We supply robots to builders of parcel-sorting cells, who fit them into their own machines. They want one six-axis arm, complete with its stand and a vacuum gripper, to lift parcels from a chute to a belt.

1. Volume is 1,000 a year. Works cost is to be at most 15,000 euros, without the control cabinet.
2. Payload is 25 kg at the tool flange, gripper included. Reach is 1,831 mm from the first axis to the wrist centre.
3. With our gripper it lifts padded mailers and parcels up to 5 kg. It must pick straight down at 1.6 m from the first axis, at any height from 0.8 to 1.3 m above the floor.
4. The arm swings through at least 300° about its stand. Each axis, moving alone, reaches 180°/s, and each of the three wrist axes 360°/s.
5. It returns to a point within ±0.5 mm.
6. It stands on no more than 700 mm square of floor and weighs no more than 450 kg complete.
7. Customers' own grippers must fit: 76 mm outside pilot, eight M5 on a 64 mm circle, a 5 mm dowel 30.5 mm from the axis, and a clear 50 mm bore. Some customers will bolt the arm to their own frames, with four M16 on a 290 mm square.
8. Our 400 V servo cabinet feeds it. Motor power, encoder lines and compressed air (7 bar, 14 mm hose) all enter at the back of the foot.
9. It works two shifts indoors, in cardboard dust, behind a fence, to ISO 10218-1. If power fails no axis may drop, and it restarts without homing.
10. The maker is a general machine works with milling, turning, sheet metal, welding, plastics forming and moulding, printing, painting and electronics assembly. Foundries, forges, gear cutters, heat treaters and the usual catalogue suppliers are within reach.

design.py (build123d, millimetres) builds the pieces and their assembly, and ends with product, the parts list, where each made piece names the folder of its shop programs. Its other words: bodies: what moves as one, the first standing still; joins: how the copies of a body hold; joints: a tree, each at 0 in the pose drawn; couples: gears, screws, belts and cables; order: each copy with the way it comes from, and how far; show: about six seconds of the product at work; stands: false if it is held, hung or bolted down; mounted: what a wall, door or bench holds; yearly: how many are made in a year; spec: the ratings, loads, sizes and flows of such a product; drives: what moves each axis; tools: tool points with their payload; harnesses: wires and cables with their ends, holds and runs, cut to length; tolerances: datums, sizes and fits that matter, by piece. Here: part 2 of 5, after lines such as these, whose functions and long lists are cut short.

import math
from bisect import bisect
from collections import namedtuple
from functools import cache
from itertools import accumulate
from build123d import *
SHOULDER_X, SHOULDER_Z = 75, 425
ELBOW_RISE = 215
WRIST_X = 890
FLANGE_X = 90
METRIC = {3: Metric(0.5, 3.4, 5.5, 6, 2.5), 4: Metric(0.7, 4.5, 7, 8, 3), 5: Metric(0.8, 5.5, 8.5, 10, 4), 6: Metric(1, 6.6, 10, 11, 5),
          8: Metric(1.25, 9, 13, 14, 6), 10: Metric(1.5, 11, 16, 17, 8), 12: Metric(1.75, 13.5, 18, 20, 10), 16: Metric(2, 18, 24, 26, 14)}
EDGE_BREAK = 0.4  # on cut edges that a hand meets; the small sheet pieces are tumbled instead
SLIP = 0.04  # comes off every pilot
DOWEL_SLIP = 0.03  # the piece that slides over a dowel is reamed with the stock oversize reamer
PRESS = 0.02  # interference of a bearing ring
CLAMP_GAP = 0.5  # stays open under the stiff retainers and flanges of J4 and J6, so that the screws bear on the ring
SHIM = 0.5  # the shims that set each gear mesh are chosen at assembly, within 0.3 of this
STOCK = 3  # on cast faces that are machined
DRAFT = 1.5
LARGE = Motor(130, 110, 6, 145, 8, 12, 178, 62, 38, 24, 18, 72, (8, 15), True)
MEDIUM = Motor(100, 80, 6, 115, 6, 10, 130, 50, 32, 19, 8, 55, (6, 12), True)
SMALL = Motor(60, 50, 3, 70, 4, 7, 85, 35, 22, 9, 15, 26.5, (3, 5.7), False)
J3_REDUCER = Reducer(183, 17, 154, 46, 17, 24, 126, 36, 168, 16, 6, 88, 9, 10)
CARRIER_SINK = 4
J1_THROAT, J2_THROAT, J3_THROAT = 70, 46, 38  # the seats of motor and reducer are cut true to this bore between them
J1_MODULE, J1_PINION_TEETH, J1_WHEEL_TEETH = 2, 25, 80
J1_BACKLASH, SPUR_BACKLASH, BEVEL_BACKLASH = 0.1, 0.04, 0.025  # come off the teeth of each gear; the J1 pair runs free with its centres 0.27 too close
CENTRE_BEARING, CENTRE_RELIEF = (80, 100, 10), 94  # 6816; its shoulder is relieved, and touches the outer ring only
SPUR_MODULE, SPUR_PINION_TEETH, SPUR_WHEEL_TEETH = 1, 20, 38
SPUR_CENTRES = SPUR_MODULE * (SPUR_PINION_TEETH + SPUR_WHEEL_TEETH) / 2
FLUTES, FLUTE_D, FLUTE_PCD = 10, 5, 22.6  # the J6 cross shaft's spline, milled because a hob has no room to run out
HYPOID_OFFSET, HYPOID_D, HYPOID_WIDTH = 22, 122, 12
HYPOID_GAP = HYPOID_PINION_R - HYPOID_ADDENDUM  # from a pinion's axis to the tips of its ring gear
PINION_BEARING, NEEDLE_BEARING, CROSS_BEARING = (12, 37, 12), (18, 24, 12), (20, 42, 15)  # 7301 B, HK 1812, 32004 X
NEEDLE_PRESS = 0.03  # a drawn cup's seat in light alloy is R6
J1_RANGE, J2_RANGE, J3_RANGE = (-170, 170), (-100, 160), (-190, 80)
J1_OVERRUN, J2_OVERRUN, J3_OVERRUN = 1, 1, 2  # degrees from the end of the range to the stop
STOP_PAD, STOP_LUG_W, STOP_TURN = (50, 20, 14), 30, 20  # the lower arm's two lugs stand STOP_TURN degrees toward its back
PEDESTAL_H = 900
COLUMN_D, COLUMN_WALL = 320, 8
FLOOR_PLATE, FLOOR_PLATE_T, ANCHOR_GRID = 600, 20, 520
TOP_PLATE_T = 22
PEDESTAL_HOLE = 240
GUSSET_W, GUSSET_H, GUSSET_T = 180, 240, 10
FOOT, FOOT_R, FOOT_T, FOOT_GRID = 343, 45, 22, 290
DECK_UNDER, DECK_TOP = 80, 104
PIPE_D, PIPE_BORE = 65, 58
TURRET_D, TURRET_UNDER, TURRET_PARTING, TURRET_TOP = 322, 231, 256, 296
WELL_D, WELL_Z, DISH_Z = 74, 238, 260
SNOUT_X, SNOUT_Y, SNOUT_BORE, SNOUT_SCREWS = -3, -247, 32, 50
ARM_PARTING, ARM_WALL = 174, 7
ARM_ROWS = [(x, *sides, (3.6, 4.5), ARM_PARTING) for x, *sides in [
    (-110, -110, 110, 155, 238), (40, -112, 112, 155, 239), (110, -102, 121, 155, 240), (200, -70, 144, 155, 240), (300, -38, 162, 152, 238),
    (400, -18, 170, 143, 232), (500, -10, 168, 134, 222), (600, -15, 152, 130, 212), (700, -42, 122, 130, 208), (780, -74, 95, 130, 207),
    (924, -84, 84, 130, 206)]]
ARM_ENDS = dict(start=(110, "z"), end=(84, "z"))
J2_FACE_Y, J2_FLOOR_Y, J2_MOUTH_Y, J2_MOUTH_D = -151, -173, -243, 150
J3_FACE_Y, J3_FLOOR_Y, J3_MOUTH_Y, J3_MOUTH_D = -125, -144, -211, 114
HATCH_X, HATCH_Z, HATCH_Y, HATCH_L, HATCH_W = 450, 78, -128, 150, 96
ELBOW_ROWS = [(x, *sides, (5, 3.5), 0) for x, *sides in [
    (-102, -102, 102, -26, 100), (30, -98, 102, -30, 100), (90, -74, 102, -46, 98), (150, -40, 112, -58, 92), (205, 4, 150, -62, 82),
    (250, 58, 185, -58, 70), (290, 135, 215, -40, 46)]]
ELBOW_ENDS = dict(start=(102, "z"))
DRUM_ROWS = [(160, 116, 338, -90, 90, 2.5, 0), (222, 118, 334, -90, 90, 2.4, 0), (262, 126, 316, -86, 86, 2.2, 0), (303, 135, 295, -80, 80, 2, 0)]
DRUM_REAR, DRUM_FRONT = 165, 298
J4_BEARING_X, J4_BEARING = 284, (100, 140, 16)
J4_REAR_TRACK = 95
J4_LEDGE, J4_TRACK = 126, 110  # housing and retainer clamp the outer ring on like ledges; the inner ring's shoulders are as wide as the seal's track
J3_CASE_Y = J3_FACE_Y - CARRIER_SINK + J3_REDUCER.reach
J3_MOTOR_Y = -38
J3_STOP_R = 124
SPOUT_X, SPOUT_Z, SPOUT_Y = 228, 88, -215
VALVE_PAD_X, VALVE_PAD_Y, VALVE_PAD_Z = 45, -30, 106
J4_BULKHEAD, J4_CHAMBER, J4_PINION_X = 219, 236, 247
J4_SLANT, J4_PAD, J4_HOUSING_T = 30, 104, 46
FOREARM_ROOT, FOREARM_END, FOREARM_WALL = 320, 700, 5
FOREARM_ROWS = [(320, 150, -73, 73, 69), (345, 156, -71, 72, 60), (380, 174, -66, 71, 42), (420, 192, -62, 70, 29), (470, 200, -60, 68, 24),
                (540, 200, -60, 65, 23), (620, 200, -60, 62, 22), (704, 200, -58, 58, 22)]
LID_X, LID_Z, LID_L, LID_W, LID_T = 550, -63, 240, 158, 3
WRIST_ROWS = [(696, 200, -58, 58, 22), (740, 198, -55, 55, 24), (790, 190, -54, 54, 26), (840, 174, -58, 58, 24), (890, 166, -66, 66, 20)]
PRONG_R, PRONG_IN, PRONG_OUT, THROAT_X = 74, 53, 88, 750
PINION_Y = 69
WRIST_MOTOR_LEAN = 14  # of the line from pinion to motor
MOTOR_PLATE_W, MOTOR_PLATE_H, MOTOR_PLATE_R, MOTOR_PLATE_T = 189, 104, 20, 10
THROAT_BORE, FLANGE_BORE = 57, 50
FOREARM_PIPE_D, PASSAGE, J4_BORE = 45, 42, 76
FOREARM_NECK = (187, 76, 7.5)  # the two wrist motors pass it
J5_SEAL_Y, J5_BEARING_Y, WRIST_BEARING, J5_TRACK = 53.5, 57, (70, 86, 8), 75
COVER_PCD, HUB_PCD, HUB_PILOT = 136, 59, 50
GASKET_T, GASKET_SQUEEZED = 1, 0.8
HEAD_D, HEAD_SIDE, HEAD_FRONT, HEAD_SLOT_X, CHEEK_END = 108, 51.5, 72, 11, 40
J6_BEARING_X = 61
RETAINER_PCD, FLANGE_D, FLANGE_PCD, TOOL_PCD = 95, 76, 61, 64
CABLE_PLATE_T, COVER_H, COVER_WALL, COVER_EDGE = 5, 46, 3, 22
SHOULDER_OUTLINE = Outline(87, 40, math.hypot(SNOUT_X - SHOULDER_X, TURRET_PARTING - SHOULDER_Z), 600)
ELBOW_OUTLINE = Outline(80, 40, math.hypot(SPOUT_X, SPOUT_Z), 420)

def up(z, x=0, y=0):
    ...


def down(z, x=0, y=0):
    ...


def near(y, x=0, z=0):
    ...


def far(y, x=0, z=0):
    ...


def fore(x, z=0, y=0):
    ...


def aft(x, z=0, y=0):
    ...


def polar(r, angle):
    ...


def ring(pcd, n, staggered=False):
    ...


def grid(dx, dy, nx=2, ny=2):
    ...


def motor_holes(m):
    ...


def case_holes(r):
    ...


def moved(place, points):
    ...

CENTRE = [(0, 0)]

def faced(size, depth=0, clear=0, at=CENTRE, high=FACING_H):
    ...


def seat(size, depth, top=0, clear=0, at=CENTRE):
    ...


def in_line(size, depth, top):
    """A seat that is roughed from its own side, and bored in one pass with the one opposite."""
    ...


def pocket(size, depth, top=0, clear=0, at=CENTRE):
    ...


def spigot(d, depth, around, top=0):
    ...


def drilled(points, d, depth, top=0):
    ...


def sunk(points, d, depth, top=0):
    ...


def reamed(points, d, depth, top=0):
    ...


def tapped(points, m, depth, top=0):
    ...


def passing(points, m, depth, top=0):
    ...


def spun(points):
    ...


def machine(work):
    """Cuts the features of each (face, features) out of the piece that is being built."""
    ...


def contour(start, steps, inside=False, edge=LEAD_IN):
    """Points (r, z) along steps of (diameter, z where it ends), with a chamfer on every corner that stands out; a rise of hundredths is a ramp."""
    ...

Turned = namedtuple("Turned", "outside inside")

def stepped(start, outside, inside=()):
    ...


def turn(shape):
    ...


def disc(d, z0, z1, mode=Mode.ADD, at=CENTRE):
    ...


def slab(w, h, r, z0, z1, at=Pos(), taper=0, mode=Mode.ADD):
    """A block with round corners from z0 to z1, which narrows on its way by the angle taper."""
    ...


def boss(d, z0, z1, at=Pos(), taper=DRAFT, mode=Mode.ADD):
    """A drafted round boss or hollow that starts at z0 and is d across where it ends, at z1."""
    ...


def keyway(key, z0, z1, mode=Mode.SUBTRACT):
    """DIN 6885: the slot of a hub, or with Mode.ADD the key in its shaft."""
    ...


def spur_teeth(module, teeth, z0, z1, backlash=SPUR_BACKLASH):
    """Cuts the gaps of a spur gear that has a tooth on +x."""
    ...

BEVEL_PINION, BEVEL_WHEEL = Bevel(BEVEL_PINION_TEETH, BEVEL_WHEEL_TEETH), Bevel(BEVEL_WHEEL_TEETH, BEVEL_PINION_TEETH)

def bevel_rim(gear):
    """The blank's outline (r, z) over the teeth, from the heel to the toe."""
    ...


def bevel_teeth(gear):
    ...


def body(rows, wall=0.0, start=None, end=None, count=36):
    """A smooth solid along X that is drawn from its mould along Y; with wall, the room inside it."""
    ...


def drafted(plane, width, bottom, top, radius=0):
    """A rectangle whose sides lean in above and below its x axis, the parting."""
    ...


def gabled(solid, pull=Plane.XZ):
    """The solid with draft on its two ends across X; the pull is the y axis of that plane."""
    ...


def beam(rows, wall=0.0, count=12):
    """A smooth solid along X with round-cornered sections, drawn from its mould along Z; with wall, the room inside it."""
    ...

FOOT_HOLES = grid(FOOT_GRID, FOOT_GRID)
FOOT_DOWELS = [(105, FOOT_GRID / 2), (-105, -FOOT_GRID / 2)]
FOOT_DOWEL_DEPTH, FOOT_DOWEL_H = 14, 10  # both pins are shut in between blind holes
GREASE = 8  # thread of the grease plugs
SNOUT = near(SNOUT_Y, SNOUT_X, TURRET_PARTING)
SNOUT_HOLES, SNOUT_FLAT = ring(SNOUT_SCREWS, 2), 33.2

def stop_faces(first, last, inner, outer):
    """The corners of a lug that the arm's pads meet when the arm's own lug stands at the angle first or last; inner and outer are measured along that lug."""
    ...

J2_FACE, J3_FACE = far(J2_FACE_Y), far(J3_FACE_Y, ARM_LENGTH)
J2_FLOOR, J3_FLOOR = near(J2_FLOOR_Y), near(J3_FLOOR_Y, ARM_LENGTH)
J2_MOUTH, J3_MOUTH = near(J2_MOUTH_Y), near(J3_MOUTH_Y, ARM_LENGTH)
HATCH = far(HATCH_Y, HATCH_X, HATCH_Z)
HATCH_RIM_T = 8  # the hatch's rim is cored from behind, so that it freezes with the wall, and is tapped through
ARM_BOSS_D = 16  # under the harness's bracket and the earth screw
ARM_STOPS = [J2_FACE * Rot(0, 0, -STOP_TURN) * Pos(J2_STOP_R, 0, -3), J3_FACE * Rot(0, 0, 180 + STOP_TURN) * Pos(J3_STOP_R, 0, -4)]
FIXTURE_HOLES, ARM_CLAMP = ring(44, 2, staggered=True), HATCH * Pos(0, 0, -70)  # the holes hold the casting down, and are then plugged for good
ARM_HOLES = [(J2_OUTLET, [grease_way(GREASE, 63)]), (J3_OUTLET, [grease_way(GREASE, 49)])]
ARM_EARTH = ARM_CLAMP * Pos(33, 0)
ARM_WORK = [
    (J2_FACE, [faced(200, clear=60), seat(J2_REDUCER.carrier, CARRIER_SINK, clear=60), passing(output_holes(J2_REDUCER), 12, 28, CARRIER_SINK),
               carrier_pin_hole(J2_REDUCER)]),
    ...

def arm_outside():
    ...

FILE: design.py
@cache
def arm_room():
    """The hollow that the harness runs in, with its three openings."""
    with BuildPart() as room:
        add(body(ARM_ROWS, ARM_WALL, **ARM_ENDS, count=56))
        boss(300, -40, 2.5, J2_FLOOR, taper=40, mode=Mode.SUBTRACT)
        boss(240, -40, 2.5, J3_FLOOR, taper=40, mode=Mode.SUBTRACT)
        for stop in ARM_STOPS:
            slab(88, 108, 24, 4, -14, stop, taper=40, mode=Mode.SUBTRACT)
        for pad in (ARM_CLAMP, ARM_EARTH):
            boss(ARM_BOSS_D, -40, 2.5, pad, taper=3, mode=Mode.SUBTRACT)
        slab(HATCH_L + 12 - 2 * ARM_WALL, HATCH_W + 12 - 2 * ARM_WALL, 18 - ARM_WALL, -30, -HATCH_RIM_T, HATCH, taper=8)
        boss(J2_MOUTH_D, -40, 40, J2_MOUTH)
        boss(J3_MOUTH_D, -30, 40, J3_MOUTH)
        slab(HATCH_L - 34, HATCH_W - 32, 20, -40, 30, HATCH, taper=DRAFT)
    return room.part


def make_lower_arm():
    with BuildPart() as arm:
        add(arm_outside())
        add(arm_room(), mode=Mode.SUBTRACT)
        machine(ARM_WORK + ARM_HOLES + [(face, [sunk(FIXTURE_HOLES, GREASE, 30)]) for face in (J2_FACE, J3_FACE)])
    return arm.part


# ================================================================ elbow housing
J3_CASE, J3_MOTOR_SEAT = near(J3_CASE_Y), far(J3_MOTOR_Y)
SPOUT = near(SPOUT_Y, SPOUT_X, SPOUT_Z)
# Belly and forearm are one room, which a split plug shuts round the harness. It lies on a shoulder, deep enough to leave the harness its bend
SPOUT_SEAT_D, SPOUT_SEAT_L, SPOUT_PLUG_D, SPOUT_PLUG_L = 36, 36, 39, 16
MOTOR_WINDOW = far(62, 150, 42)
J4_FRONT, J4_REAR = fore(DRUM_FRONT, ELBOW_RISE), aft(DRUM_REAR, ELBOW_RISE + 13)
J4_RETAINER_HOLES = ring(151, 10)
DRUM_FLATS = 152  # for the vise
REAR_COVER_W, REAR_COVER_H = 168, 208
REAR_COVER_HOLES = [(x, y + math.copysign((REAR_COVER_H - REAR_COVER_W) / 2, y)) for x, y in ring(REAR_COVER_W - 14, 6, staggered=True)]
VALVE_PAD = up(VALVE_PAD_Z, VALVE_PAD_X, VALVE_PAD_Y)
VALVE_PAD_HOLES = grid(110, 56)
BLANKS = [near(-87, 184, 245), near(J3_FACE_Y + 1.5, 113, 2)]  # spare equipment threads, closed by screws
J4_BUSH_SEAT, BUSH_HOLES = J4_BULKHEAD - 1, [polar(60, angle) for angle in (-30, 90, 210)]
ELBOW_CLAMP, ELBOW_CLAMP_TURN = aft(J4_BUSH_SEAT, 156, 18), 30
J4_GREASE = near(-90, 246, ELBOW_RISE + 8)
# A drive stands on its hypoid pinion's axis, at the face that the motor plate lies on: z toward the ring gear, x toward the motor.
J4_DRIVE = Pos(0, 0, ELBOW_RISE) * Rot(-J4_SLANT, 0, 0) * Plane((J4_PINION_X, J4_PAD + J4_HOUSING_T, HYPOID_OFFSET), (0, 0, -1), (0, -1, 0)).location
J4_DRIVE_LENGTH = J4_PAD + J4_HOUSING_T
FLIP = Rot(180, 0, 0)
J4_DRIVE_PAD = J4_DRIVE * Pos(0, 0, J4_HOUSING_T) * FLIP
J4_BLOCK, J4_BLOCK_X, J4_NECK_D, J4_NECK_L, J4_NOSE_D = (106, 66, 8), 21, 44, 9, 32
J4_BLOCK_HOLES, J4_BLOCK_DOWELS = moved(Pos(23, 0), grid(87, 48)), [(-26, -11), (66, 11)]
NEEDLE_GAP, PINION_TIP = 66, 44  # from the ring gear's axis
J4_PINION_CROP = 2.5  # J4's pinion is shorter by this, and clears the spindle
J3_GREASE = ring(118, 2, staggered=True)
ELBOW_HOLES = [(J3_MOTOR_SEAT * Pos(0, 0, STOCK), [tapped(J3_GREASE, GREASE, 28)])]
ELBOW_WORK = [
    (J3_CASE, [faced(J3_REDUCER.d + 13, clear=140), seat(J3_REDUCER.pilot, J3_REDUCER.sunk + 2, clear=140), faced(144, J3_REDUCER.sunk + 2, clear=26, high=5),
               tapped(case_holes(J3_REDUCER), 6, 17)]),
    (SPOUT, [faced(90), seat(SPOUT_SEAT_D, SPOUT_SEAT_L, clear=SNOUT_BORE - 2), tapped(SNOUT_HOLES, 5, 12)]),
    *[(blank, [sunk(CENTRE, 14, 0, -6), tapped(CENTRE, 6, 10)]) for blank in BLANKS],
    (J4_GREASE, [sunk(CENTRE, 18, 5, -2), tapped(CENTRE, GREASE, 36, 5)]),
    (J3_MOTOR_SEAT, [faced((104, 104, 11), clear=26, high=5), seat(MEDIUM.pilot, 7, clear=26), seat(45, 14, 7, 26), seat(J3_THROAT, 23, 14, 26),
                     tapped(motor_holes(MEDIUM), 6, 12)]),
    (MOTOR_WINDOW, [faced(60, clear=26), seat(36, 18, clear=26)]),
    (J4_FRONT, [faced(190, clear=110), pocket((90, 30, 11), 5, at=grid(0, DRUM_FLATS + 30, 1, 2)), seat(J4_BEARING[1], DRUM_FRONT - J4_BEARING_X, clear=110),
                pocket(J4_LEDGE, DRUM_FRONT - J4_CHAMBER, DRUM_FRONT - J4_BEARING_X, 118),
                faced(122, DRUM_FRONT - J4_CHAMBER, 80, high=4), seat(110, 70, DRUM_FRONT - J4_CHAMBER, 80), pocket(J4_REAR_TRACK + 4, 81, 70, 80),
                tapped(J4_RETAINER_HOLES, 5, 13)]),
    (J4_REAR, [faced((196, 224, 80), clear=120, at=[(0, -2)]), tapped(REAR_COVER_HOLES, 4, 10)]),
    (aft(J4_BUSH_SEAT, ELBOW_RISE), [pocket(133, 0, -STOCK, 84), tapped(moved(FLIP, BUSH_HOLES), 4, 9.5)]),
    (ELBOW_CLAMP, [pocket(23, 0, -STOCK), tapped(CENTRE, 5, 7.5)]),
    (VALVE_PAD, [faced((150, 100, 17), high=5), tapped(VALVE_PAD_HOLES, 6, 13)]),
    (J4_DRIVE_PAD, [faced((128, 90, 11), at=[(J4_BLOCK_X, 0)], high=5), pocket(J4_NECK_D + 1, J4_NECK_L + 0.5), seat(J4_NOSE_D, J4_PAD - NEEDLE_GAP + 0.5, J4_NECK_L + 0.5),
                    sunk(CENTRE, NEEDLE_BEARING[0] + 1, 54, J4_PAD - NEEDLE_GAP), tapped(J4_BLOCK_HOLES, 5, 12)]),
]


def j3_stop_lug():
    """It stands on the housing's side, ahead of the reducer."""
    high = J3_CASE_Y - J3_FACE_Y + 2
    with BuildPart() as lug:
        with BuildSketch(Plane(J3_CASE).offset(high)) as outline:
            Polygon(*stop_faces(J3_RANGE[1] + J3_OVERRUN - 90 - STOP_TURN, J3_RANGE[0] - J3_OVERRUN - 90 - STOP_TURN, 80, J3_STOP_R + 13), align=None)
            fillet(outline.vertices(), 2)
        extrude(amount=-high - 45, taper=-DRAFT)
        boss(J3_REDUCER.d + 18, high + 1, STOCK, J3_CASE, mode=Mode.SUBTRACT)
    return lug.part


@cache
def elbow_outside():
    with BuildPart() as pad:  # slanted seat of the J4 drive
        slab(76, 104, 12, 2, 119, far(0, J4_PINION_X, ELBOW_RISE - 52), taper=DRAFT)
        split(bisect_by=Plane(J4_DRIVE_PAD).offset(STOCK), keep=Keep.BOTTOM)
    with BuildPart() as elbow:
        add(body(ELBOW_ROWS, **ELBOW_ENDS))
        add(gabled(body(DRUM_ROWS, count=8), Plane.XY))
        add(pad.part)
        boss(J3_REDUCER.d + 8, -70, STOCK, J3_CASE)
        add(j3_stop_lug())
        add(SPOUT * spun([(0, STOCK), (32, STOCK), (38, SPOUT_Y + 0.5), (24, SPOUT_Y - 30), (0, SPOUT_Y - 30)]))
        boss(50, -30, STOCK, MOTOR_WINDOW, taper=10)
        with BuildSketch(Plane.YZ.offset(VALVE_PAD_X)):  # pad for a customer's valves
            Polygon((-72, 70), (12, 70), (12, VALVE_PAD_Z + 3.6), (0, VALVE_PAD_Z + 4), (-72, VALVE_PAD_Z + 2), align=None)
        extrude(amount=66, both=True)
    return elbow.part


@cache
def elbow_j3_room():
    """The pockets of the J3 reducer and its motor."""
    with BuildPart() as room:
        boss(J3_REDUCER.pilot - 9, 1 - J3_REDUCER.sunk, 30, J3_CASE)
        slab(114, 136, 16, STOCK, 90, J3_MOTOR_SEAT, taper=DRAFT)
        boss(28, -30, 10, J3_MOTOR_SEAT)
    return room.part


@cache
def elbow_j4_room():
    """The J4 gear chamber, the cable chamber behind it and the hollow belly."""
    with BuildPart() as room:
        add(body([(40, -84, 92, -20, 86, 3.5, 0), (90, -62, 92, -36, 86, 3.5, 0), (150, -28, 100, -48, 82, 3.5, 0), (205, 18, 130, -54, 72, 3.5, 0),
                  (254, 78, 146, -53, 58, 3.5, 0)], count=8))
        boss(J3_REDUCER.d + 2, -66, 10, J3_CASE, taper=0, mode=Mode.SUBTRACT)
        slab(134, 154, 24, -10, 100, J3_MOTOR_SEAT, mode=Mode.SUBTRACT)
        slab(134, 80, 10, 10, -20, VALVE_PAD, mode=Mode.SUBTRACT)
        slab(REAR_COVER_W - 30, REAR_COVER_H - 30, REAR_COVER_W / 2 - 16, 30, DRUM_REAR - J4_BULKHEAD + STOCK, J4_REAR)
        add(J4_FRONT * spun([(0, 40), (60, 40), (60, J4_CHAMBER + STOCK - DRUM_FRONT), (43, J4_CHAMBER + STOCK - DRUM_FRONT), (43, -100), (0, -100)]))
        slab(36, 76, 12, 85, 170, Pos(J4_BULKHEAD - 22, 0))
        add(SPOUT * Solid.make_cylinder(SNOUT_BORE / 2, 215, Plane.XY.offset(-185)))
        boss(28, -40, 30, MOTOR_WINDOW)
    return room.part


def make_elbow_housing():
    with BuildPart() as elbow:
        add(elbow_outside())
        add([elbow_j3_room(), elbow_j4_room()], mode=Mode.SUBTRACT)
        machine(ELBOW_WORK + ELBOW_HOLES)
    return elbow.part


# ================================================================ forearm
FOREARM_SPIGOT = J4_BEARING_X + J4_BEARING[2] - 4
ROOT_PCD = 86
ROOT_HOLES, ROOT_DOWEL = ring(ROOT_PCD, 12, staggered=True), [(ROOT_PCD / 2, 0)]
WRIST_HOLES = grid(32, 91, 3, 2)
LID = down(LID_Z, LID_X)
LID_HOLES = grid(108, LID_W - 16, 3, 2)
LID_WINDOW, LID_GASKET = (LID_L - 44, LID_W - 46, 20), (LID_L - 30, LID_W - 32, 27)
FOAM_T, FOAM_SQUEEZED = 4, 2.7  # the gasket lies in a cast recess
FOREARM_CLAMP, FOREARM_CLAMP_TURN = down(44, 503, 40), 60
FOREARM_HOLES = [(LID, [tapped(LID_HOLES, 6, 19)]), (FOREARM_CLAMP, [tapped(CENTRE, 5, 9)])]
FOREARM_WORK = [
    (aft(FOREARM_SPIGOT), [faced(130, clear=60), spigot(J4_BEARING[0] - SLIP, 4, 130), spigot(J4_TRACK, FOREARM_ROOT - FOREARM_SPIGOT - 1, 130, 4),
                           seat(J4_BORE, 52, clear=60), tapped(ROOT_HOLES, 5, 20), reamed(ROOT_DOWEL, 6, 9)]),
    (fore(FOREARM_END), [faced((230, 146, 26), high=5), pocket((MOTOR_PLATE_W + 0.1, MOTOR_PLATE_H + 0.1, MOTOR_PLATE_R), MOTOR_PLATE_T),
                         pocket(FOREARM_NECK, 36, MOTOR_PLATE_T, 60), tapped(WRIST_HOLES, 6, MOTOR_PLATE_T + 17, MOTOR_PLATE_T)]),
]


@cache
def forearm_outside():
    with BuildPart() as forearm:
        add(gabled(beam(FOREARM_ROWS)))
        add(gabled(Solid.make_cylinder(J4_TRACK / 2 + STOCK, 36, Plane.YZ.offset(FOREARM_SPIGOT - STOCK - 1))))
        slab(LID_L + 10, LID_W + 10, 18, -14, 0, LID, taper=10)
        slab(*[size + 2 for size in LID_GASKET], 1, -FOAM_SQUEEZED, LID, taper=2, mode=Mode.SUBTRACT)
    return forearm.part


@cache
def forearm_room():
    """Room for the two wrist motors and the pipe between them."""
    with BuildPart() as room:
        add(beam(FOREARM_ROWS, FOREARM_WALL))
        with Locations(((345 + FOREARM_END - 34) / 2, 0, LID_Z + 14)):
            Box(FOREARM_END - 34 - 345, 300, 200, align=(Align.CENTER, Align.CENTER, Align.MIN), mode=Mode.INTERSECT)
        slab(FOREARM_NECK[0] - 2 * STOCK, FOREARM_NECK[1] - 2 * STOCK, 6, -50, 40, fore(FOREARM_END))
        add(aft(FOREARM_SPIGOT) * Solid.make_cylinder(J4_BORE / 2 - STOCK, 100, Plane.XY.offset(-60)))
        slab(*LID_WINDOW, -24, 30, LID, taper=DRAFT)
        boss(16, -20, 0, FOREARM_CLAMP, taper=5, mode=Mode.SUBTRACT)
    return room.part


def make_forearm():
    with BuildPart() as forearm:
        add(forearm_outside())
        add(forearm_room(), mode=Mode.SUBTRACT)
        machine(FOREARM_WORK + FOREARM_HOLES)
    return forearm.part


# ================================================================ wrist housing and head
J5_DRIVE = Plane((FOREARM_END, -PINION_Y, -HYPOID_OFFSET), (0, *polar(1, 90 - WRIST_MOTOR_LEAN)), (1, 0, 0)).location
J6_DRIVE = FLIP * J5_DRIVE
WRIST_DRIVE_LENGTH = WRIST_X - FOREARM_END
GEAR_POCKET, KEEPER_D, KEEPER_T = 26, 44, 6
KEEPER_HOLES = moved(Rot(0, 0, 40), ring(47, 3))
PAIR_START = GEAR_POCKET  # the keeper is screwed flat onto the pocket's floor
PAIR_END = PAIR_START + 2 * PINION_BEARING[2]
PLATE_HOLES, PLATE_DOWELS = grid(32, 88), [(-49, 45), (49, -45)]
PRONGS = [near(-PRONG_OUT, WRIST_X), far(PRONG_OUT, WRIST_X)]
COVER_HOLES = ring(COVER_PCD, 8)
WRIST_SCREW_SEAT = fore(THROAT_X - 5)
J5_BEARING_END = J5_BEARING_Y + WRIST_BEARING[2]
J5_CLAMP_Y = J5_BEARING_END + SHIM
PRONG_FLOOR = PRONG_OUT - J5_CLAMP_Y  # its depth under the cover
J5_CLAMP_MOUTH, J5_CLAMP_PCD, J5_CLAMP_T = Rot(0, 0, 207), 96, 4  # the hypoid pinion passes the mouth
J5_CLAMP_HOLES = moved(J5_CLAMP_MOUTH, ring(J5_CLAMP_PCD, 10)[1:])
# Grease goes in at each spur pair and passes the pinion's bearings; it leaves at the prong's nose, that of J6 also at the head
WRIST_INLETS = [near(-96, FOREARM_END + 12, 12), far(96, FOREARM_END + 12, -12)]
WRIST_OUTLETS, HEAD_OUTLET = [fore(WRIST_X + PRONG_R - 2.5, 0, y) for y in (-70, 70)], up(HEAD_D / 2 - 3.5, 48)


def gear_case(length):
    """Room for a spur pair and the bearing keeper, and the seats of the hypoid pinion's bearings."""
    screws = moved(FLIP, KEEPER_HOLES)
    return [pocket(KEEPER_D + 2, GEAR_POCKET), pocket(28, GEAR_POCKET, at=[(SPUR_CENTRES, 0)]), pocket(12, GEAR_POCKET, at=screws),
            seat(PINION_BEARING[1], PAIR_END + SHIM, GEAR_POCKET), reamed(CENTRE, NEEDLE_BEARING[1] - NEEDLE_PRESS, length - NEEDLE_GAP, PAIR_END + SHIM),
            tapped(screws, 4, GEAR_POCKET + 10, GEAR_POCKET)]


def grease_port(depth):
    return [sunk(CENTRE, 14, 0, -5), tapped(CENTRE, GREASE, depth)]


WRIST_WORK = [
    (aft(FOREARM_END), [faced((230, 146, 26), high=5), seat(THROAT_BORE, THROAT_X - FOREARM_END + 2, clear=44), passing(WRIST_HOLES, 6, THROAT_X - FOREARM_END + 1),
                        tapped(PLATE_HOLES, 5, 14), reamed([(y, -z) for y, z in PLATE_DOWELS], 6, 9)]),
    *[(drive * FLIP, [*gear_case(WRIST_DRIVE_LENGTH), sunk(CENTRE, NEEDLE_BEARING[0] + 1, WRIST_DRIVE_LENGTH - PINION_TIP + 1, WRIST_DRIVE_LENGTH - NEEDLE_GAP)])
      for drive in (J5_DRIVE, J6_DRIVE)],
    *[(prong, [faced(2 * PRONG_R + 4), seat(HYPOID_D + 3, PRONG_FLOOR), in_line(WRIST_BEARING[1], PRONG_OUT - PRONG_IN + 1, PRONG_FLOOR),
               tapped(COVER_HOLES, 4, 10), tapped(J5_CLAMP_HOLES, 3, PRONG_FLOOR + 7, PRONG_FLOOR)]) for prong in PRONGS],
    (WRIST_SCREW_SEAT, [sunk(WRIST_HOLES, 11, 0, -6)]),
    *[(port, grease_port(24)) for port in WRIST_INLETS],
    *[(port, grease_port(12)) for port in WRIST_OUTLETS],
]


@cache
def wrist_outside():
    lean = 90 * math.tan(math.radians(1.1))
    with BuildPart() as discs:
        add(Solid.make_cylinder(PRONG_R, 200, Plane(far(-100, WRIST_X))))
        extrude(drafted(Plane.YZ.offset(WRIST_X), 2 * PRONG_OUT + 8, -90, 90), 90, both=True, mode=Mode.INTERSECT)
    with BuildPart() as wrist:
        add(gabled(beam(WRIST_ROWS, count=7)))
        add(discs.part)
        for z, more in ((-90, lean), (0, 0), (90, lean)):  # the fork
            with BuildSketch(Plane.XY.offset(z)):
                with Locations((THROAT_X + 150, 0)):
                    RectangleRounded(300 + 2 * more, 2 * (PRONG_IN + more), 14 + more)
        loft(ruled=True, mode=Mode.SUBTRACT)
    return wrist.part


def wrist_room():
    return Solid.make_cylinder(THROAT_BORE / 2 - STOCK, THROAT_X - FOREARM_END + 60, Plane.YZ.offset(FOREARM_END - 30))


def make_wrist_housing():
    with BuildPart() as wrist:
        add(wrist_outside())
        add(wrist_room(), mode=Mode.SUBTRACT)
        machine(WRIST_WORK)
    return wrist.part


HUB_HOLES, HUB_DOWELS = ring(HUB_PCD, 6, staggered=True), ring(HUB_PCD, 2)
RETAINER_HOLES = ring(RETAINER_PCD, 8, staggered=True)
HEAD_FLOOR, WRIST_BUSH_D = 15, 54

HEAD_WORK = [
    (fore(HEAD_FRONT), [faced(HEAD_D + 20, clear=66), seat(WRIST_BEARING[1], HEAD_FRONT - J6_BEARING_X, clear=66),
                        pocket(80, HEAD_FRONT - HEAD_FLOOR, HEAD_FRONT - J6_BEARING_X, 40),
                        seat(WRIST_BUSH_D, HEAD_FRONT - HEAD_SLOT_X + 1, HEAD_FRONT - HEAD_FLOOR, 40), tapped(RETAINER_HOLES, 3, 9)]),
    (near(-HEAD_SIDE), [faced((150, 100, 26), at=[(18, 0)], high=5), seat(HUB_PILOT, 5.5), tapped(HUB_HOLES, 5, 17), reamed(HUB_DOWELS, 5, 7)]),
    (far(HEAD_SIDE), [faced((150, 100, 26), at=[(18, 0)], high=5), seat(HUB_PILOT, 23), tapped(HUB_HOLES, 4, 11)]),
    (HEAD_OUTLET, grease_port(13)),
]


@cache
def head_outside():
    lean = 60 * math.tan(math.radians(1.1))
    with BuildPart() as cheeks:
        add(Solid.make_cylinder(CHEEK_END, 120, Plane(far(-60))))
        extrude(drafted(Plane.YZ, 2 * HEAD_SIDE + 7, -50, 50), 50, both=True, mode=Mode.INTERSECT)
    with BuildPart() as nose:
        with BuildSketch() as half:
            Polygon((HEAD_SLOT_X - 4, 0), (HEAD_FRONT + STOCK + 1, 0), (HEAD_FRONT + STOCK + 1, HEAD_D / 2), (36, HEAD_D / 2), (HEAD_SLOT_X - 4, 44.5), align=None)
            fillet(half.vertices().filter_by_position(Axis.X, 30, 40), 60)
        revolve(axis=Axis.X)
    with BuildPart() as head:
        add(gabled(nose.part))
        add(cheeks.part)
        for z, more in ((-60, lean), (0, 0), (60, lean)):  # the slot that the hoses swing in
            with BuildSketch(Plane.XY.offset(z)):
                with Locations((HEAD_SLOT_X - 50, 0)):
                    RectangleRounded(100 + 2 * more, FLANGE_BORE - 1 + 2 * more, 3 + more)
        loft(ruled=True, mode=Mode.SUBTRACT)
    return head.part


def head_room():
    return fore(0) * spun([(0, -20), (22, -20), (22, HEAD_FLOOR + STOCK), (36, HEAD_FLOOR + STOCK), (37, HEAD_FRONT + 40), (0, HEAD_FRONT + 40)])


def make_wrist_head():
    with BuildPart() as head:
        add(head_outside())
        add(head_room(), mode=Mode.SUBTRACT)
        machine(HEAD_WORK)
    return head.part


# ================================================================ pedestal
ANCHORS, ANCHOR_D = grid(ANCHOR_GRID, ANCHOR_GRID), 22  # for M20 anchors


def make_floor_plate():
    with BuildPart() as plate:
        slab(FLOOR_PLATE, FLOOR_PLATE, 30, 0, FLOOR_PLATE_T)
        disc(ANCHOR_D, 0, FLOOR_PLATE_T, Mode.SUBTRACT, ANCHORS)
        disc(PEDESTAL_HOLE, 0, FLOOR_PLATE_T, Mode.SUBTRACT)
        chamfer(plate.edges().group_by(Axis.Z)[-1], EDGE_BREAK)
    return plate.part


COLUMN_H = PEDESTAL_H - FLOOR_PLATE_T - TOP_PLATE_T


def make_column():
    with BuildPart() as column:
        disc(COLUMN_D, 0, COLUMN_H)
        disc(COLUMN_D - 2 * COLUMN_WALL, 0, COLUMN_H, Mode.SUBTRACT)
    return column.part


def make_gusset():
    with BuildPart() as gusset:
        with BuildSketch():
            Polygon((15, 0), (GUSSET_W, 0), (GUSSET_W, 20), (20, GUSSET_H), (0, GUSSET_H), (0, 15), align=None)
        extrude(amount=GUSSET_T)
    return gusset.part


TOP_PLATE_WORK = [(up(TOP_PLATE_T), [tapped(FOOT_HOLES, 16, TOP_PLATE_T + 5), reamed(FOOT_DOWELS, 10, FOOT_DOWEL_DEPTH)])]


def make_top_plate():
    with BuildPart() as plate:
        slab(FOOT, FOOT, FOOT_R, 0, TOP_PLATE_T)
        disc(PEDESTAL_HOLE, 0, TOP_PLATE_T, Mode.SUBTRACT)
        chamfer(plate.edges().filter_by(Plane.XY), EDGE_BREAK)
        machine(TOP_PLATE_WORK)
        chamfer(plate.edges().group_by(Axis.Z)[0].filter_by(GeomType.CIRCLE).group_by(SortBy.RADIUS)[0], EDGE_BREAK)
    return plate.part


# ================================================================ J1 gearing
CABLE_PIPE = stepped(DECK_UNDER + 2, [(PIPE_D + 0.06, DECK_TOP - CARRIER_SINK - 4), (69, DECK_TOP - CARRIER_SINK), (PIPE_D, WELL_Z - 1)], [(PIPE_BORE, WELL_Z - 1)])


def make_cable_pipe():
    with BuildPart() as pipe:
        turn(CABLE_PIPE)
    return pipe.part


CENTRE_GEAR_Z, CENTRE_GEAR_W, CENTRE_GEAR_HOLES = 199, 16, ring(100, 6)
CENTRE_GEAR = stepped(0, [(J1_MODULE * (J1_WHEEL_TEETH + 2), CENTRE_GEAR_W), (86, CENTRE_GEAR_W + 3), (CENTRE_BEARING[0] + PRESS, CENTRE_GEAR_W + 13)],
                      [(72, CENTRE_GEAR_W + 13)])
CENTRE_GEAR_WORK = [(up(CENTRE_GEAR_W), [passing(CENTRE_GEAR_HOLES, 5, CENTRE_GEAR_W + 1), sunk(CENTRE_GEAR_HOLES, 10, 7)])]


def make_centre_gear():
    with BuildPart() as gear:
        turn(CENTRE_GEAR)
        machine(CENTRE_GEAR_WORK)
        spur_teeth(J1_MODULE, J1_WHEEL_TEETH, 0, CENTRE_GEAR_W, J1_BACKLASH)
    return gear.part


J1_PINION_END, J1_PINION_W = LARGE.tip + 0.5, 19
J1_PINION = stepped(LARGE.shoulder, [(40, J1_PINION_END - J1_PINION_W), (J1_MODULE * (J1_PINION_TEETH + 2), J1_PINION_END)], [(LARGE.shaft, J1_PINION_END)])


def make_j1_pinion():
    with BuildPart() as pinion:
        turn(J1_PINION)
        keyway(LARGE.key, LARGE.shoulder, J1_PINION_END)
        spur_teeth(J1_MODULE, J1_PINION_TEETH, J1_PINION_END - J1_PINION_W, J1_PINION_END, J1_BACKLASH)
    return pinion.part


# ================================================================ spur pairs of J4, J5 and J6
SPUR_PINION_END = SMALL.tip + 0.5
SPUR_PINION = stepped(SMALL.shoulder, [(SPUR_MODULE * (SPUR_PINION_TEETH + 2), SPUR_PINION_END)], [(SMALL.shaft, SPUR_PINION_END)])
SHAFT_D, SHAFT_KEY, KEY_L, SPACER_L = PINION_BEARING[0], (4, 7.5), 8, 9
JOURNAL_D = SHAFT_D + PRESS / 2
WHEEL_START, WHEEL_END = 6, PAIR_START - SPACER_L
SPUR_WHEEL = stepped(WHEEL_START, [(SPUR_MODULE * (SPUR_WHEEL_TEETH + 2), WHEEL_END)], [(SHAFT_D, WHEEL_END)])
SPACER = stepped(0, [(18, SPACER_L)], [(SHAFT_D + 0.1, SPACER_L)])


def make_spur_pinion():
    with BuildPart() as pinion:
        turn(SPUR_PINION)
        keyway(SMALL.key, SMALL.shoulder, SPUR_PINION_END)
        spur_teeth(SPUR_MODULE, SPUR_PINION_TEETH, SMALL.shoulder, SPUR_PINION_END)
    return pinion.part


def make_spur_wheel():
    with BuildPart() as wheel:
        turn(SPUR_WHEEL)
        keyway(SHAFT_KEY, WHEEL_START, WHEEL_END)
        spur_teeth(SPUR_MODULE, SPUR_WHEEL_TEETH, WHEEL_START, WHEEL_END)
    return wheel.part


def make_gear_spacer():
    with BuildPart() as spacer:
        turn(SPACER)
    return spacer.part


def make_bearing_keeper():
    """Holds the outer rings of a hypoid pinion's bearing pair, which are shimmed to stand 0.01 proud of the floor; the peak thrust bends it with 115 MPa."""
    with BuildPart() as keeper:
        with BuildSketch() as outline:
            Circle(KEEPER_D / 2)
            with Locations(*KEEPER_HOLES):
                Circle(5.5)
            fillet([v for v in outline.vertices() if abs(math.hypot(v.X, v.Y) - KEEPER_D / 2) < 0.01 and abs(v.Y) > 0.01], 1)
            Circle(15, mode=Mode.SUBTRACT)
        extrude(amount=KEEPER_T)
        disc(METRIC[4].clearance, 0, KEEPER_T, Mode.SUBTRACT, KEEPER_HOLES)
    return keeper.part


def key_slot(z, mode=Mode.SUBTRACT, high=4):
    """DIN 6885 A, 4 x 4, in a 12 mm shaft."""
    with BuildSketch(Plane((SHAFT_KEY[1] - 4, 0, z), (0, 0, 1), (1, 0, 0))) as slot:
        SlotOverall(KEY_L, SHAFT_KEY[0])
    extrude(slot.sketch, high, mode=mode)


# ================================================================ J4
J4_RING_X, J4_RING_BACK = J4_PINION_X + HYPOID_GAP, J4_PINION_X + 21
J4_SPINDLE_X, J4_RING_HOLES = J4_BULKHEAD + 5, ring(110, 6)
J4_SPINDLE_END = FOREARM_SPIGOT - CLAMP_GAP
J4_SPINDLE = stepped(J4_SPINDLE_X, [(J4_REAR_TRACK - SLIP, J4_RING_BACK), (124, J4_BEARING_X - 4), (J4_TRACK, J4_BEARING_X - SHIM), (J4_BEARING[0], J4_SPINDLE_END)],
                     [(J4_BORE, J4_SPINDLE_END)])
J4_SPINDLE_WORK = [(up(J4_SPINDLE_END), [passing(ROOT_HOLES, 5, 37), reamed(ROOT_DOWEL, 6, 8 - CLAMP_GAP)]),
                   (up(J4_BEARING_X - SHIM), [passing(J4_RING_HOLES, 5, 17 - SHIM), sunk(J4_RING_HOLES, 9.5, 11 - SHIM)]),
                   (down(J4_SPINDLE_X), [passing(ROOT_HOLES, 5, 37)])]


def make_j4_spindle():
    with BuildPart() as spindle:
        turn(J4_SPINDLE)
        machine(J4_SPINDLE_WORK)
    return spindle.part


J4_RETAINER_END, J4_SEAL_X = FOREARM_ROOT - 2, FOREARM_ROOT - 12
# The retainer is piloted on the bearing. Its screws are tightened to 6 N m, which puts 27 MPa on the housing's ledge.
J4_RETAINER = stepped(DRUM_FRONT + CLAMP_GAP, [(163, J4_RETAINER_END)],
                      [(J4_BEARING[1] + SLIP, J4_BEARING_X + J4_BEARING[2]), (J4_LEDGE, J4_SEAL_X), (J4_TRACK + 20, J4_RETAINER_END)])
J4_RETAINER_WORK = [(up(J4_RETAINER_END), [passing(J4_RETAINER_HOLES, 5, 21), sunk(J4_RETAINER_HOLES, 9.5, 6)])]


def make_j4_retainer():
    with BuildPart() as retainer:
        turn(J4_RETAINER)
        machine(J4_RETAINER_WORK)
    return retainer.part


# The bush is screwed to the elbow, and lines the turning bore from end to end. The leads of J5 and J6 lie still in it, tied to its wall, clear of the pipe.
# Ahead of it they make a loose coil round the pipe, which J4 winds up and lets out by half a turn.
COIL_X, COIL_START, COIL_SLANT, COIL_SWEEP, COIL_STEP = 354, -10, 30, -330, 9.5
J4_BUSH_X, J4_BUSH_END, J4_BUSH_R = J4_BUSH_SEAT - 8, COIL_X + 12, J4_BORE / 2 - 2
J4_BUSH = Turned(contour(J4_BUSH_X, [(130, J4_BUSH_SEAT), (J4_BORE - 0.8, J4_BUSH_END)], edge=0.3),
                 [(J4_BUSH_R + 4, J4_BUSH_X), (J4_BUSH_R + 1.2, J4_BUSH_X + 1.2), (J4_BUSH_R, J4_BUSH_X + 4), (J4_BUSH_R, J4_BUSH_END - 2), (J4_BUSH_R + 0.8, J4_BUSH_END)])
J4_BUSH_WORK = [(down(J4_BUSH_X), [passing(moved(FLIP, BUSH_HOLES), 4, 9), pocket((36, 36, 8), 8.5, at=[(16, 61)])])]  # the notch takes the tie bracket
J4_BUSH_TIES = [(Rot(0, 0, COIL_START + 8 * side) * fore(J4_BORE / 2, COIL_X + 2 * side), [drilled(CENTRE, 5, 4)]) for side in (1, -1)]


def make_j4_cable_bush():
    with BuildPart() as bush:
        turn(J4_BUSH)
        machine(J4_BUSH_WORK + J4_BUSH_TIES)
    return bush.part


J4_NOSE = J4_DRIVE_LENGTH - NEEDLE_GAP
J4_HOUSING_WORK = [(down(0), [*gear_case(J4_DRIVE_LENGTH + 1), passing(J4_BLOCK_HOLES, 5, 24), reamed(moved(FLIP, J4_BLOCK_DOWELS), 4, 9)]),
                   (up(J4_NOSE), [spigot(J4_NOSE_D - SLIP, J4_NOSE - J4_HOUSING_T - J4_NECK_L, 174),
                                  spigot(J4_NECK_D, J4_NOSE - J4_HOUSING_T, 174, J4_NOSE - J4_HOUSING_T - J4_NECK_L)]),
                   (up(J4_HOUSING_T), [passing(J4_BLOCK_HOLES, 5, 24)])]
J4_OUTLET, J4_LEAD_PAD = fore(J4_BLOCK_X + J4_BLOCK[0] / 2, 18), near(-J4_BLOCK[1] / 2, SPUR_CENTRES, 22)
J4_HOUSING_HOLES = [(J4_OUTLET, [tapped(CENTRE, GREASE, 35)]), (J4_LEAD_PAD, [tapped(CENTRE, 5, 9)])]


def make_j4_gear_housing():
    with BuildPart() as housing:
        slab(*J4_BLOCK, 0, J4_NOSE, Pos(J4_BLOCK_X, 0))
        machine(J4_HOUSING_WORK + J4_HOUSING_HOLES)
    return housing.part


def small_motor_seat():
    return [seat(SMALL.pilot, SMALL.pilot_h + 1), pocket(26, MOTOR_PLATE_T + 0.5, SMALL.pilot_h + 1), tapped(motor_holes(SMALL), SMALL.screw, MOTOR_PLATE_T + 2)]


J4_PLATE_WORK = [(down(0, SPUR_CENTRES), small_motor_seat()),
                 (down(0), [passing(J4_BLOCK_HOLES, 5, MOTOR_PLATE_T + 1), reamed(moved(FLIP, J4_BLOCK_DOWELS), 4 + DOWEL_SLIP, MOTOR_PLATE_T + 1)])]


def make_j4_motor_plate():
    with BuildPart() as plate:
        slab(*J4_BLOCK, 0, MOTOR_PLATE_T, Pos(J4_BLOCK_X, 0))
        machine(J4_PLATE_WORK)
    return plate.part


# ================================================================ wrist
WRIST_PLATE = fore(FOREARM_END - MOTOR_PLATE_T)
SMALL_MOTOR = Pos(SPUR_CENTRES, 0, -MOTOR_PLATE_T)
WRIST_MOTORS = [drive * SMALL_MOTOR * Rot(0, 0, WRIST_MOTOR_LEAN) for drive in (J5_DRIVE, J6_DRIVE)]
FOREARM_PIPE_SEAT = 8
FOREARM_PIPE_L = FOREARM_END - MOTOR_PLATE_T + FOREARM_PIPE_SEAT - DRUM_REAR + 2
WRIST_PLATE_WORK = [*[(WRIST_PLATE.inverse() * motor * FLIP, small_motor_seat()) for motor in WRIST_MOTORS],
                    (down(0), [seat(FOREARM_PIPE_D + 0.1, FOREARM_PIPE_SEAT), pocket(PASSAGE, MOTOR_PLATE_T + 0.5, FOREARM_PIPE_SEAT),
                               passing(WRIST_HOLES, 6, MOTOR_PLATE_T + 1), passing(PLATE_HOLES, 5, MOTOR_PLATE_T + 1), sunk(PLATE_HOLES, 10, 5.5),
                               reamed([(x, -y) for x, y in PLATE_DOWELS], 6 + DOWEL_SLIP, MOTOR_PLATE_T + 1)])]


def make_wrist_motor_plate():
    with BuildPart() as plate:
        slab(MOTOR_PLATE_W, MOTOR_PLATE_H, MOTOR_PLATE_R, 0, MOTOR_PLATE_T)
        machine(WRIST_PLATE_WORK)
    return plate.part


def make_forearm_pipe():
    with BuildPart() as pipe:
        disc(FOREARM_PIPE_D, 0, FOREARM_PIPE_L)
        disc(PASSAGE, 0, FOREARM_PIPE_L, Mode.SUBTRACT)
    return pipe.part


# The pipe turns with the forearm; its rear end runs in a sealed bush on the J4 rear cover, through whose flared mouth the hoses slide and turn.
PIPE_SEAL, PIPE_BUSH_D, PIPE_BUSH_ENDS, PIPE_BUSH_HOLES = (FOREARM_PIPE_D, 52, 4), 58, (-8, LID_T + 6), ring(68, 4)
PIPE_BUSH = Turned(contour(PIPE_BUSH_ENDS[0], [(PIPE_BUSH_D - 0.6, LID_T), (78, PIPE_BUSH_ENDS[1])]),
                   contour(PIPE_BUSH_ENDS[0], [(PIPE_SEAL[1], PIPE_BUSH_ENDS[0] + PIPE_SEAL[2]), (FOREARM_PIPE_D + 0.3, LID_T), (PASSAGE - 1, PIPE_BUSH_ENDS[1])], inside=True)[:-2]
                   + [((PASSAGE - 1) / 2 + flare, PIPE_BUSH_ENDS[1] - depth) for flare, depth in ((0, 5), (0.7, 2.5), (2.5, 0.7), (5, 0))])
PIPE_BUSH_WORK = [(up(PIPE_BUSH_ENDS[1]), [passing(PIPE_BUSH_HOLES, 4, 7)])]


def make_pipe_bush():
    with BuildPart() as bush:
        turn(PIPE_BUSH)
        machine(PIPE_BUSH_WORK)
    return bush.part


# Pieces on the J5 axis are drawn from the wrist centre outward.
HUB_START, TRUNNION_END, TRUNNION_SINK = 47, 74, 2
RING_WEB, RING_BACK = 78, 87
CUP_W = 12  # of a 32004 X
CUP_BACKS = (HUB_START + CUP_W, TRUNNION_END - CUP_W)
CONE_BACKS = (CUP_BACKS[0] - CROSS_BEARING[2], CUP_BACKS[1] + CROSS_BEARING[2])
CROSS_SHIM = RING_WEB - CONE_BACKS[1]
HUB_STEPS = [(HUB_PILOT - SLIP, HEAD_SIDE), (J5_TRACK - SLIP, J5_BEARING_Y), (WRIST_BEARING[0] + PRESS, J5_BEARING_END)]  # pilot, seal track, bearing seat
HUB_NECK = WRIST_BEARING[0] - 0.1  # leads the bearing onto its seat
J5_HUB = stepped(HUB_START, [*HUB_STEPS, (HUB_NECK, RING_WEB), (30 - SLIP, RING_WEB + 5)], [(20, RING_WEB + 5)])
J5_HUB_WORK = [(up(RING_WEB), [passing(HUB_HOLES, 5, 28), reamed(HUB_DOWELS, 5, 28)])]
TRUNNION = stepped(HUB_START, [*HUB_STEPS, (HUB_NECK, TRUNNION_END)], [(CROSS_BEARING[1] - PRESS, CUP_BACKS[0]), (36, CUP_BACKS[1]), (CROSS_BEARING[1] - PRESS, TRUNNION_END)])
TRUNNION_WORK = [(up(TRUNNION_END), [passing(HUB_HOLES, 4, 24), sunk(HUB_HOLES, 8, TRUNNION_SINK)])]
# The cross shaft's nut clamps ring gear, cones and this spacer against the pinion's shoulder; the spacer is ground to 0.02 of preload.
CONE_SPACER = stepped(CUP_BACKS[0], [(26, CUP_BACKS[1])], [(CROSS_BEARING[0] + 0.1, CUP_BACKS[1])])


def make_cone_spacer():
    with BuildPart() as spacer:
        turn(CONE_SPACER)
    return spacer.part


def make_j5_clamp_ring():
    """Lies flat on the prong's floor, and bears through its shim on the outer ring of a J5 bearing."""
    with BuildPart() as clamp:
        disc(J5_CLAMP_PCD + 10, 0, J5_CLAMP_T)
        disc(WRIST_BEARING[1] - 5, 0, J5_CLAMP_T, Mode.SUBTRACT)
        slab(40, 32, 1, 0, J5_CLAMP_T, J5_CLAMP_MOUTH * Pos(J5_CLAMP_PCD / 2, 0), mode=Mode.SUBTRACT)
        disc(METRIC[3].clearance, 0, J5_CLAMP_T, Mode.SUBTRACT, J5_CLAMP_HOLES)
    return clamp.part


def make_j5_hub():
    with BuildPart() as hub:
        turn(J5_HUB)
        machine(J5_HUB_WORK)
    return hub.part


def make_trunnion():
    with BuildPart() as trunnion:
        turn(TRUNNION)
        machine(TRUNNION_WORK)
    return trunnion.part


# The bevel gears are sent out to be lapped as a pair after hardening, and shimmed to under 5 arc minutes of play at the flange.
NUT_THREAD, NUT_PITCH = 10, 0.75
CROSS_THREAD, CROSS_PITCH, CROSS_JOURNAL, CROSS_SHAFT_END = 17, 1, CROSS_BEARING[0] + PRESS / 2, RING_BACK + 5.5
CROSS_SHOULDER = CONE_BACKS[0] - CROSS_SHIM
SPLINE_ENDS = (2 - RING_BACK, 0.5 - RING_WEB)
BEVEL_SHAFT = Turned(contour(-CROSS_SHAFT_END, [(CROSS_THREAD, SPLINE_ENDS[0]), (CROSS_JOURNAL, -CROSS_SHOULDER), (28, -42), (2 * bevel_rim(BEVEL_PINION)[0][0], -38)],
                             edge=0.3)[:-2] + bevel_rim(BEVEL_PINION), [(0, -CROSS_SHAFT_END), (0, bevel_rim(BEVEL_PINION)[1][1])])


def make_bevel_pinion():
    with BuildPart() as pinion:
        turn(BEVEL_SHAFT)
        disc(FLUTE_D, *SPLINE_ENDS, Mode.SUBTRACT, ring(FLUTE_PCD, FLUTES))
        bevel_teeth(BEVEL_PINION)
    return pinion.part


FLANGE_HOLES, FLANGE_DOWEL = ring(FLANGE_PCD, 8)[1:], ring(FLANGE_PCD, 8)[:1]
TOOL_HOLES = ring(TOOL_PCD, 8, staggered=True)
WRIST_BUSH_END, INNER_SEAL, INNER_SEAL_X = 36, (55, 62.5, 3.2), 29  # the seal between the bevel chamber and the hose passage, and its groove
BEVEL_SPINDLE = Turned(contour(-HEAD_FRONT, [(WRIST_BEARING[0], SHIM - J6_BEARING_X), (75, -30), (2 * bevel_rim(BEVEL_WHEEL)[0][0], -22)])[:-2] + bevel_rim(BEVEL_WHEEL),
                       contour(-HEAD_FRONT, [(FLANGE_BORE, -WRIST_BUSH_END - 1), (INNER_SEAL[0] + 0.4, bevel_rim(BEVEL_WHEEL)[1][1])], inside=True))
SEAL_GROOVE = (INNER_SEAL[1], -INNER_SEAL_X - INNER_SEAL[2], -INNER_SEAL_X)
BEVEL_SPINDLE_WORK = [(down(-HEAD_FRONT), [tapped(FLANGE_HOLES, 4, 10), reamed(FLANGE_DOWEL, 5, 6)])]


def make_bevel_spindle():
    with BuildPart() as spindle:
        turn(BEVEL_SPINDLE)
        disc(*SEAL_GROOVE, Mode.SUBTRACT)
        machine(BEVEL_SPINDLE_WORK)
        bevel_teeth(BEVEL_WHEEL)
    return spindle.part


J6_BEARING_END, J6_SEAL_X, J6_RETAINER_END = J6_BEARING_X + WRIST_BEARING[2], 78, 84
FLANGE = stepped(J6_BEARING_END, [(FLANGE_D - SLIP, FLANGE_X)], [(WRIST_BEARING[0] + PRESS, HEAD_FRONT + CLAMP_GAP), (FLANGE_BORE, FLANGE_X)])
FLANGE_WORK = [(up(FLANGE_X), [passing(FLANGE_HOLES, 4, 19), sunk(FLANGE_HOLES, 8, 6), reamed(FLANGE_DOWEL, 5 + DOWEL_SLIP, 19), tapped(TOOL_HOLES, 5, 10)])]
J6_RETAINER = stepped(J6_BEARING_END, [(WRIST_BEARING[1] - SLIP, HEAD_FRONT + CLAMP_GAP), (2 * HEAD_SIDE, J6_RETAINER_END)], [(80, J6_SEAL_X), (86, J6_RETAINER_END)])
J6_RETAINER_WORK = [(up(J6_RETAINER_END), [passing(RETAINER_HOLES, 3, 13), sunk(RETAINER_HOLES, 6, 3.5)])]


def make_tool_flange():
    with BuildPart() as flange:
        turn(FLANGE)
        machine(FLANGE_WORK)
    return flange.part


def make_j6_retainer():
    with BuildPart() as retainer:
        turn(J6_RETAINER)
        machine(J6_RETAINER_WORK)
    return retainer.part


# It is pressed into the head's floor up to its collar, guides the hoses, and is the track of the inner seal.
WRIST_BUSH = Turned(contour(HEAD_SLOT_X - 1, [(WRIST_BUSH_D + 0.05, HEAD_FLOOR), (57, HEAD_FLOOR + 1.5), (INNER_SEAL[0], WRIST_BUSH_END)]),
                    [(FLANGE_BORE / 2 + flare, HEAD_SLOT_X - 1 + depth) for flare, depth in ((1.2, 0), (0.4, 1.2), (0, 4))]
                    + contour(HEAD_SLOT_X, [(FLANGE_BORE, WRIST_BUSH_END)], inside=True)[2:])


def make_wrist_cable_bush():
    with BuildPart() as bush:
        turn(WRIST_BUSH)
    return bush.part


WRIST_COVER_H = 11
WRIST_COVER = Turned([(PRONG_R - 1, 0), (PRONG_R - 0.5, 0.5), (PRONG_R - 0.5, 4), (PRONG_R - 2, 6), (PRONG_R - 11, 9), (PRONG_R - 24, WRIST_COVER_H)],
                     [(HYPOID_D / 2 + 1, 0), (HYPOID_D / 2, 2), (44, 2), (40, 6.5), (0, 6.5), (0, WRIST_COVER_H)])
WRIST_COVER_WORK = [(up(WRIST_COVER_H), [sunk(COVER_HOLES, 8, WRIST_COVER_H - 4), passing(COVER_HOLES, 4, WRIST_COVER_H + 1, WRIST_COVER_H - 4)])]


def make_wrist_cover():
    with BuildPart() as cover:
        turn(WRIST_COVER)
        machine(WRIST_COVER_WORK)
    return cover.part


GASKET_D, GASKET_BORE = 2 * PRONG_R - 1, HYPOID_D + 3


def make_wrist_gasket():
    with BuildPart() as gasket:
        disc(GASKET_D, 0, GASKET_T)
        disc(GASKET_BORE, 0, GASKET_T, Mode.SUBTRACT)
        disc(METRIC[4].clearance, 0, GASKET_T, Mode.SUBTRACT, COVER_HOLES)
    return gasket.part


# ================================================================ covers, panels and brackets
SHOULDER_COVER = near(SNOUT_Y, SHOULDER_X, SHOULDER_Z) * Rot(0, 0, math.degrees(math.atan2(TURRET_PARTING - SHOULDER_Z, SNOUT_X - SHOULDER_X)))
ELBOW_COVER = near(SPOUT_Y) * Rot(0, 0, math.degrees(math.atan2(SPOUT_Z, SPOUT_X)))
COVER_POSTS = ring(88, 3, staggered=True)
ELBOW_POSTS = [*COVER_POSTS, (104, 19)]  # the elbow's cover has a fourth screw at its waist
COVER_DRAFT, DIMPLE_D, DIMPLE_H, AXIS_HOLE = 5, 46, 3, 64


def teardrop(o, inset):
    """Two round ends, joined by hollow flanks that are tangent to both."""
    a, b = o.head + o.flank, o.tail + o.flank
    x = (a * a - b * b + o.length ** 2) / (2 * o.length)
    hub, tail = Vector(x, math.sqrt(a * a - x * x)), Vector(o.length, 0)
    p, q = hub * ((o.head - inset) / a), tail + (hub - tail) * ((o.tail - inset) / b)
    waist = hub + ((p + q) / 2 - hub).normalized() * (o.flank + inset)
    with BuildSketch() as outline:
        with BuildLine():
            ThreePointArc(p, (inset - o.head, 0), (p.X, -p.Y))
            ThreePointArc(q, (o.length + o.tail - inset, 0), (q.X, -q.Y))
            for side in (1, -1):
                ThreePointArc(*[(v.X, side * v.Y) for v in (p, waist, q)])
        make_face()
    return outline.sketch


def cover_form(o, wall=0):
    """The outside of a cable cover; with wall, its inside."""
    with BuildPart() as form:
        extrude(teardrop(o, wall), COVER_H - wall, taper=COVER_DRAFT)
        fillet(form.edges().group_by(Axis.Z)[-1], COVER_EDGE - wall)
        boss(DIMPLE_D - 2 * DIMPLE_H + wall * 0.8, COVER_H + 1, COVER_H - wall - DIMPLE_H, taper=45, mode=Mode.SUBTRACT)
    return form.part


TAIL_MOUNT = (184, -5)


def cable_cover(o, posts, *mounts):
    with BuildPart() as cover:
        add(cover_form(o))
        add(cover_form(o, COVER_WALL), mode=Mode.SUBTRACT)
        disc(4.5, COVER_H - 5, COVER_H, Mode.SUBTRACT, posts)
        for at in mounts:
            disc(5.5, COVER_H - 5, COVER_H, Mode.SUBTRACT, [at])
    return cover.part


def make_shoulder_cover():
    return cable_cover(SHOULDER_OUTLINE, COVER_POSTS, TAIL_MOUNT)


def make_elbow_cover():
    return cable_cover(ELBOW_OUTLINE, ELBOW_POSTS)


def plate_tie(o):
    return o.length * 0.48, 1


def cable_plate(o, posts, snout):
    """Carries a cable cover and ties the harness between a snout and the joint's axis."""
    with BuildPart() as plate:
        extrude(teardrop(o, COVER_WALL + 1), CABLE_PLATE_T)
        for d, points in ((AXIS_HOLE, CENTRE), (SNOUT_BORE + 4, moved(snout, CENTRE)), (5.5, moved(snout, SNOUT_HOLES)), (4, posts), (5, [plate_tie(o)])):
            disc(d, 0, CABLE_PLATE_T, Mode.SUBTRACT, points)
    return plate.part


def make_shoulder_cable_plate():
    return cable_plate(SHOULDER_OUTLINE, COVER_POSTS, SHOULDER_COVER.inverse() * SNOUT)


def make_elbow_cable_plate():
    return cable_plate(ELBOW_OUTLINE, ELBOW_POSTS, ELBOW_COVER.inverse() * SPOUT)


# Heavy-duty bulkhead housings of sizes 16B and 10B: lengths of flange, screw pattern and cut-out, and their contact modules
Socket = namedtuple("Socket", "at flange screws cut modules")
POWER_SOCKET, SIGNAL_SOCKET = Socket((-37, 37), 113, 103, 86, (40, 40, 16, 16)), Socket((37, 46), 93, 83, 65, (4, 4, 10))
SOCKETS = {"Power socket": POWER_SOCKET, "Signal socket": SIGNAL_SOCKET}
MODULE_PITCH, SOCKET_FLANGE_T = 14.7, 4.5
MODULES = {40: (4, grid(8, 0, 4, 1)), 16: (2.5, grid(8, 7.3, 4, 2)), 10: (1.6, grid(5, 6, 6, 2)), 4: (1, grid(3.2, 3.6, 9, 3)[:25])}  # by amps: pin diameter, places
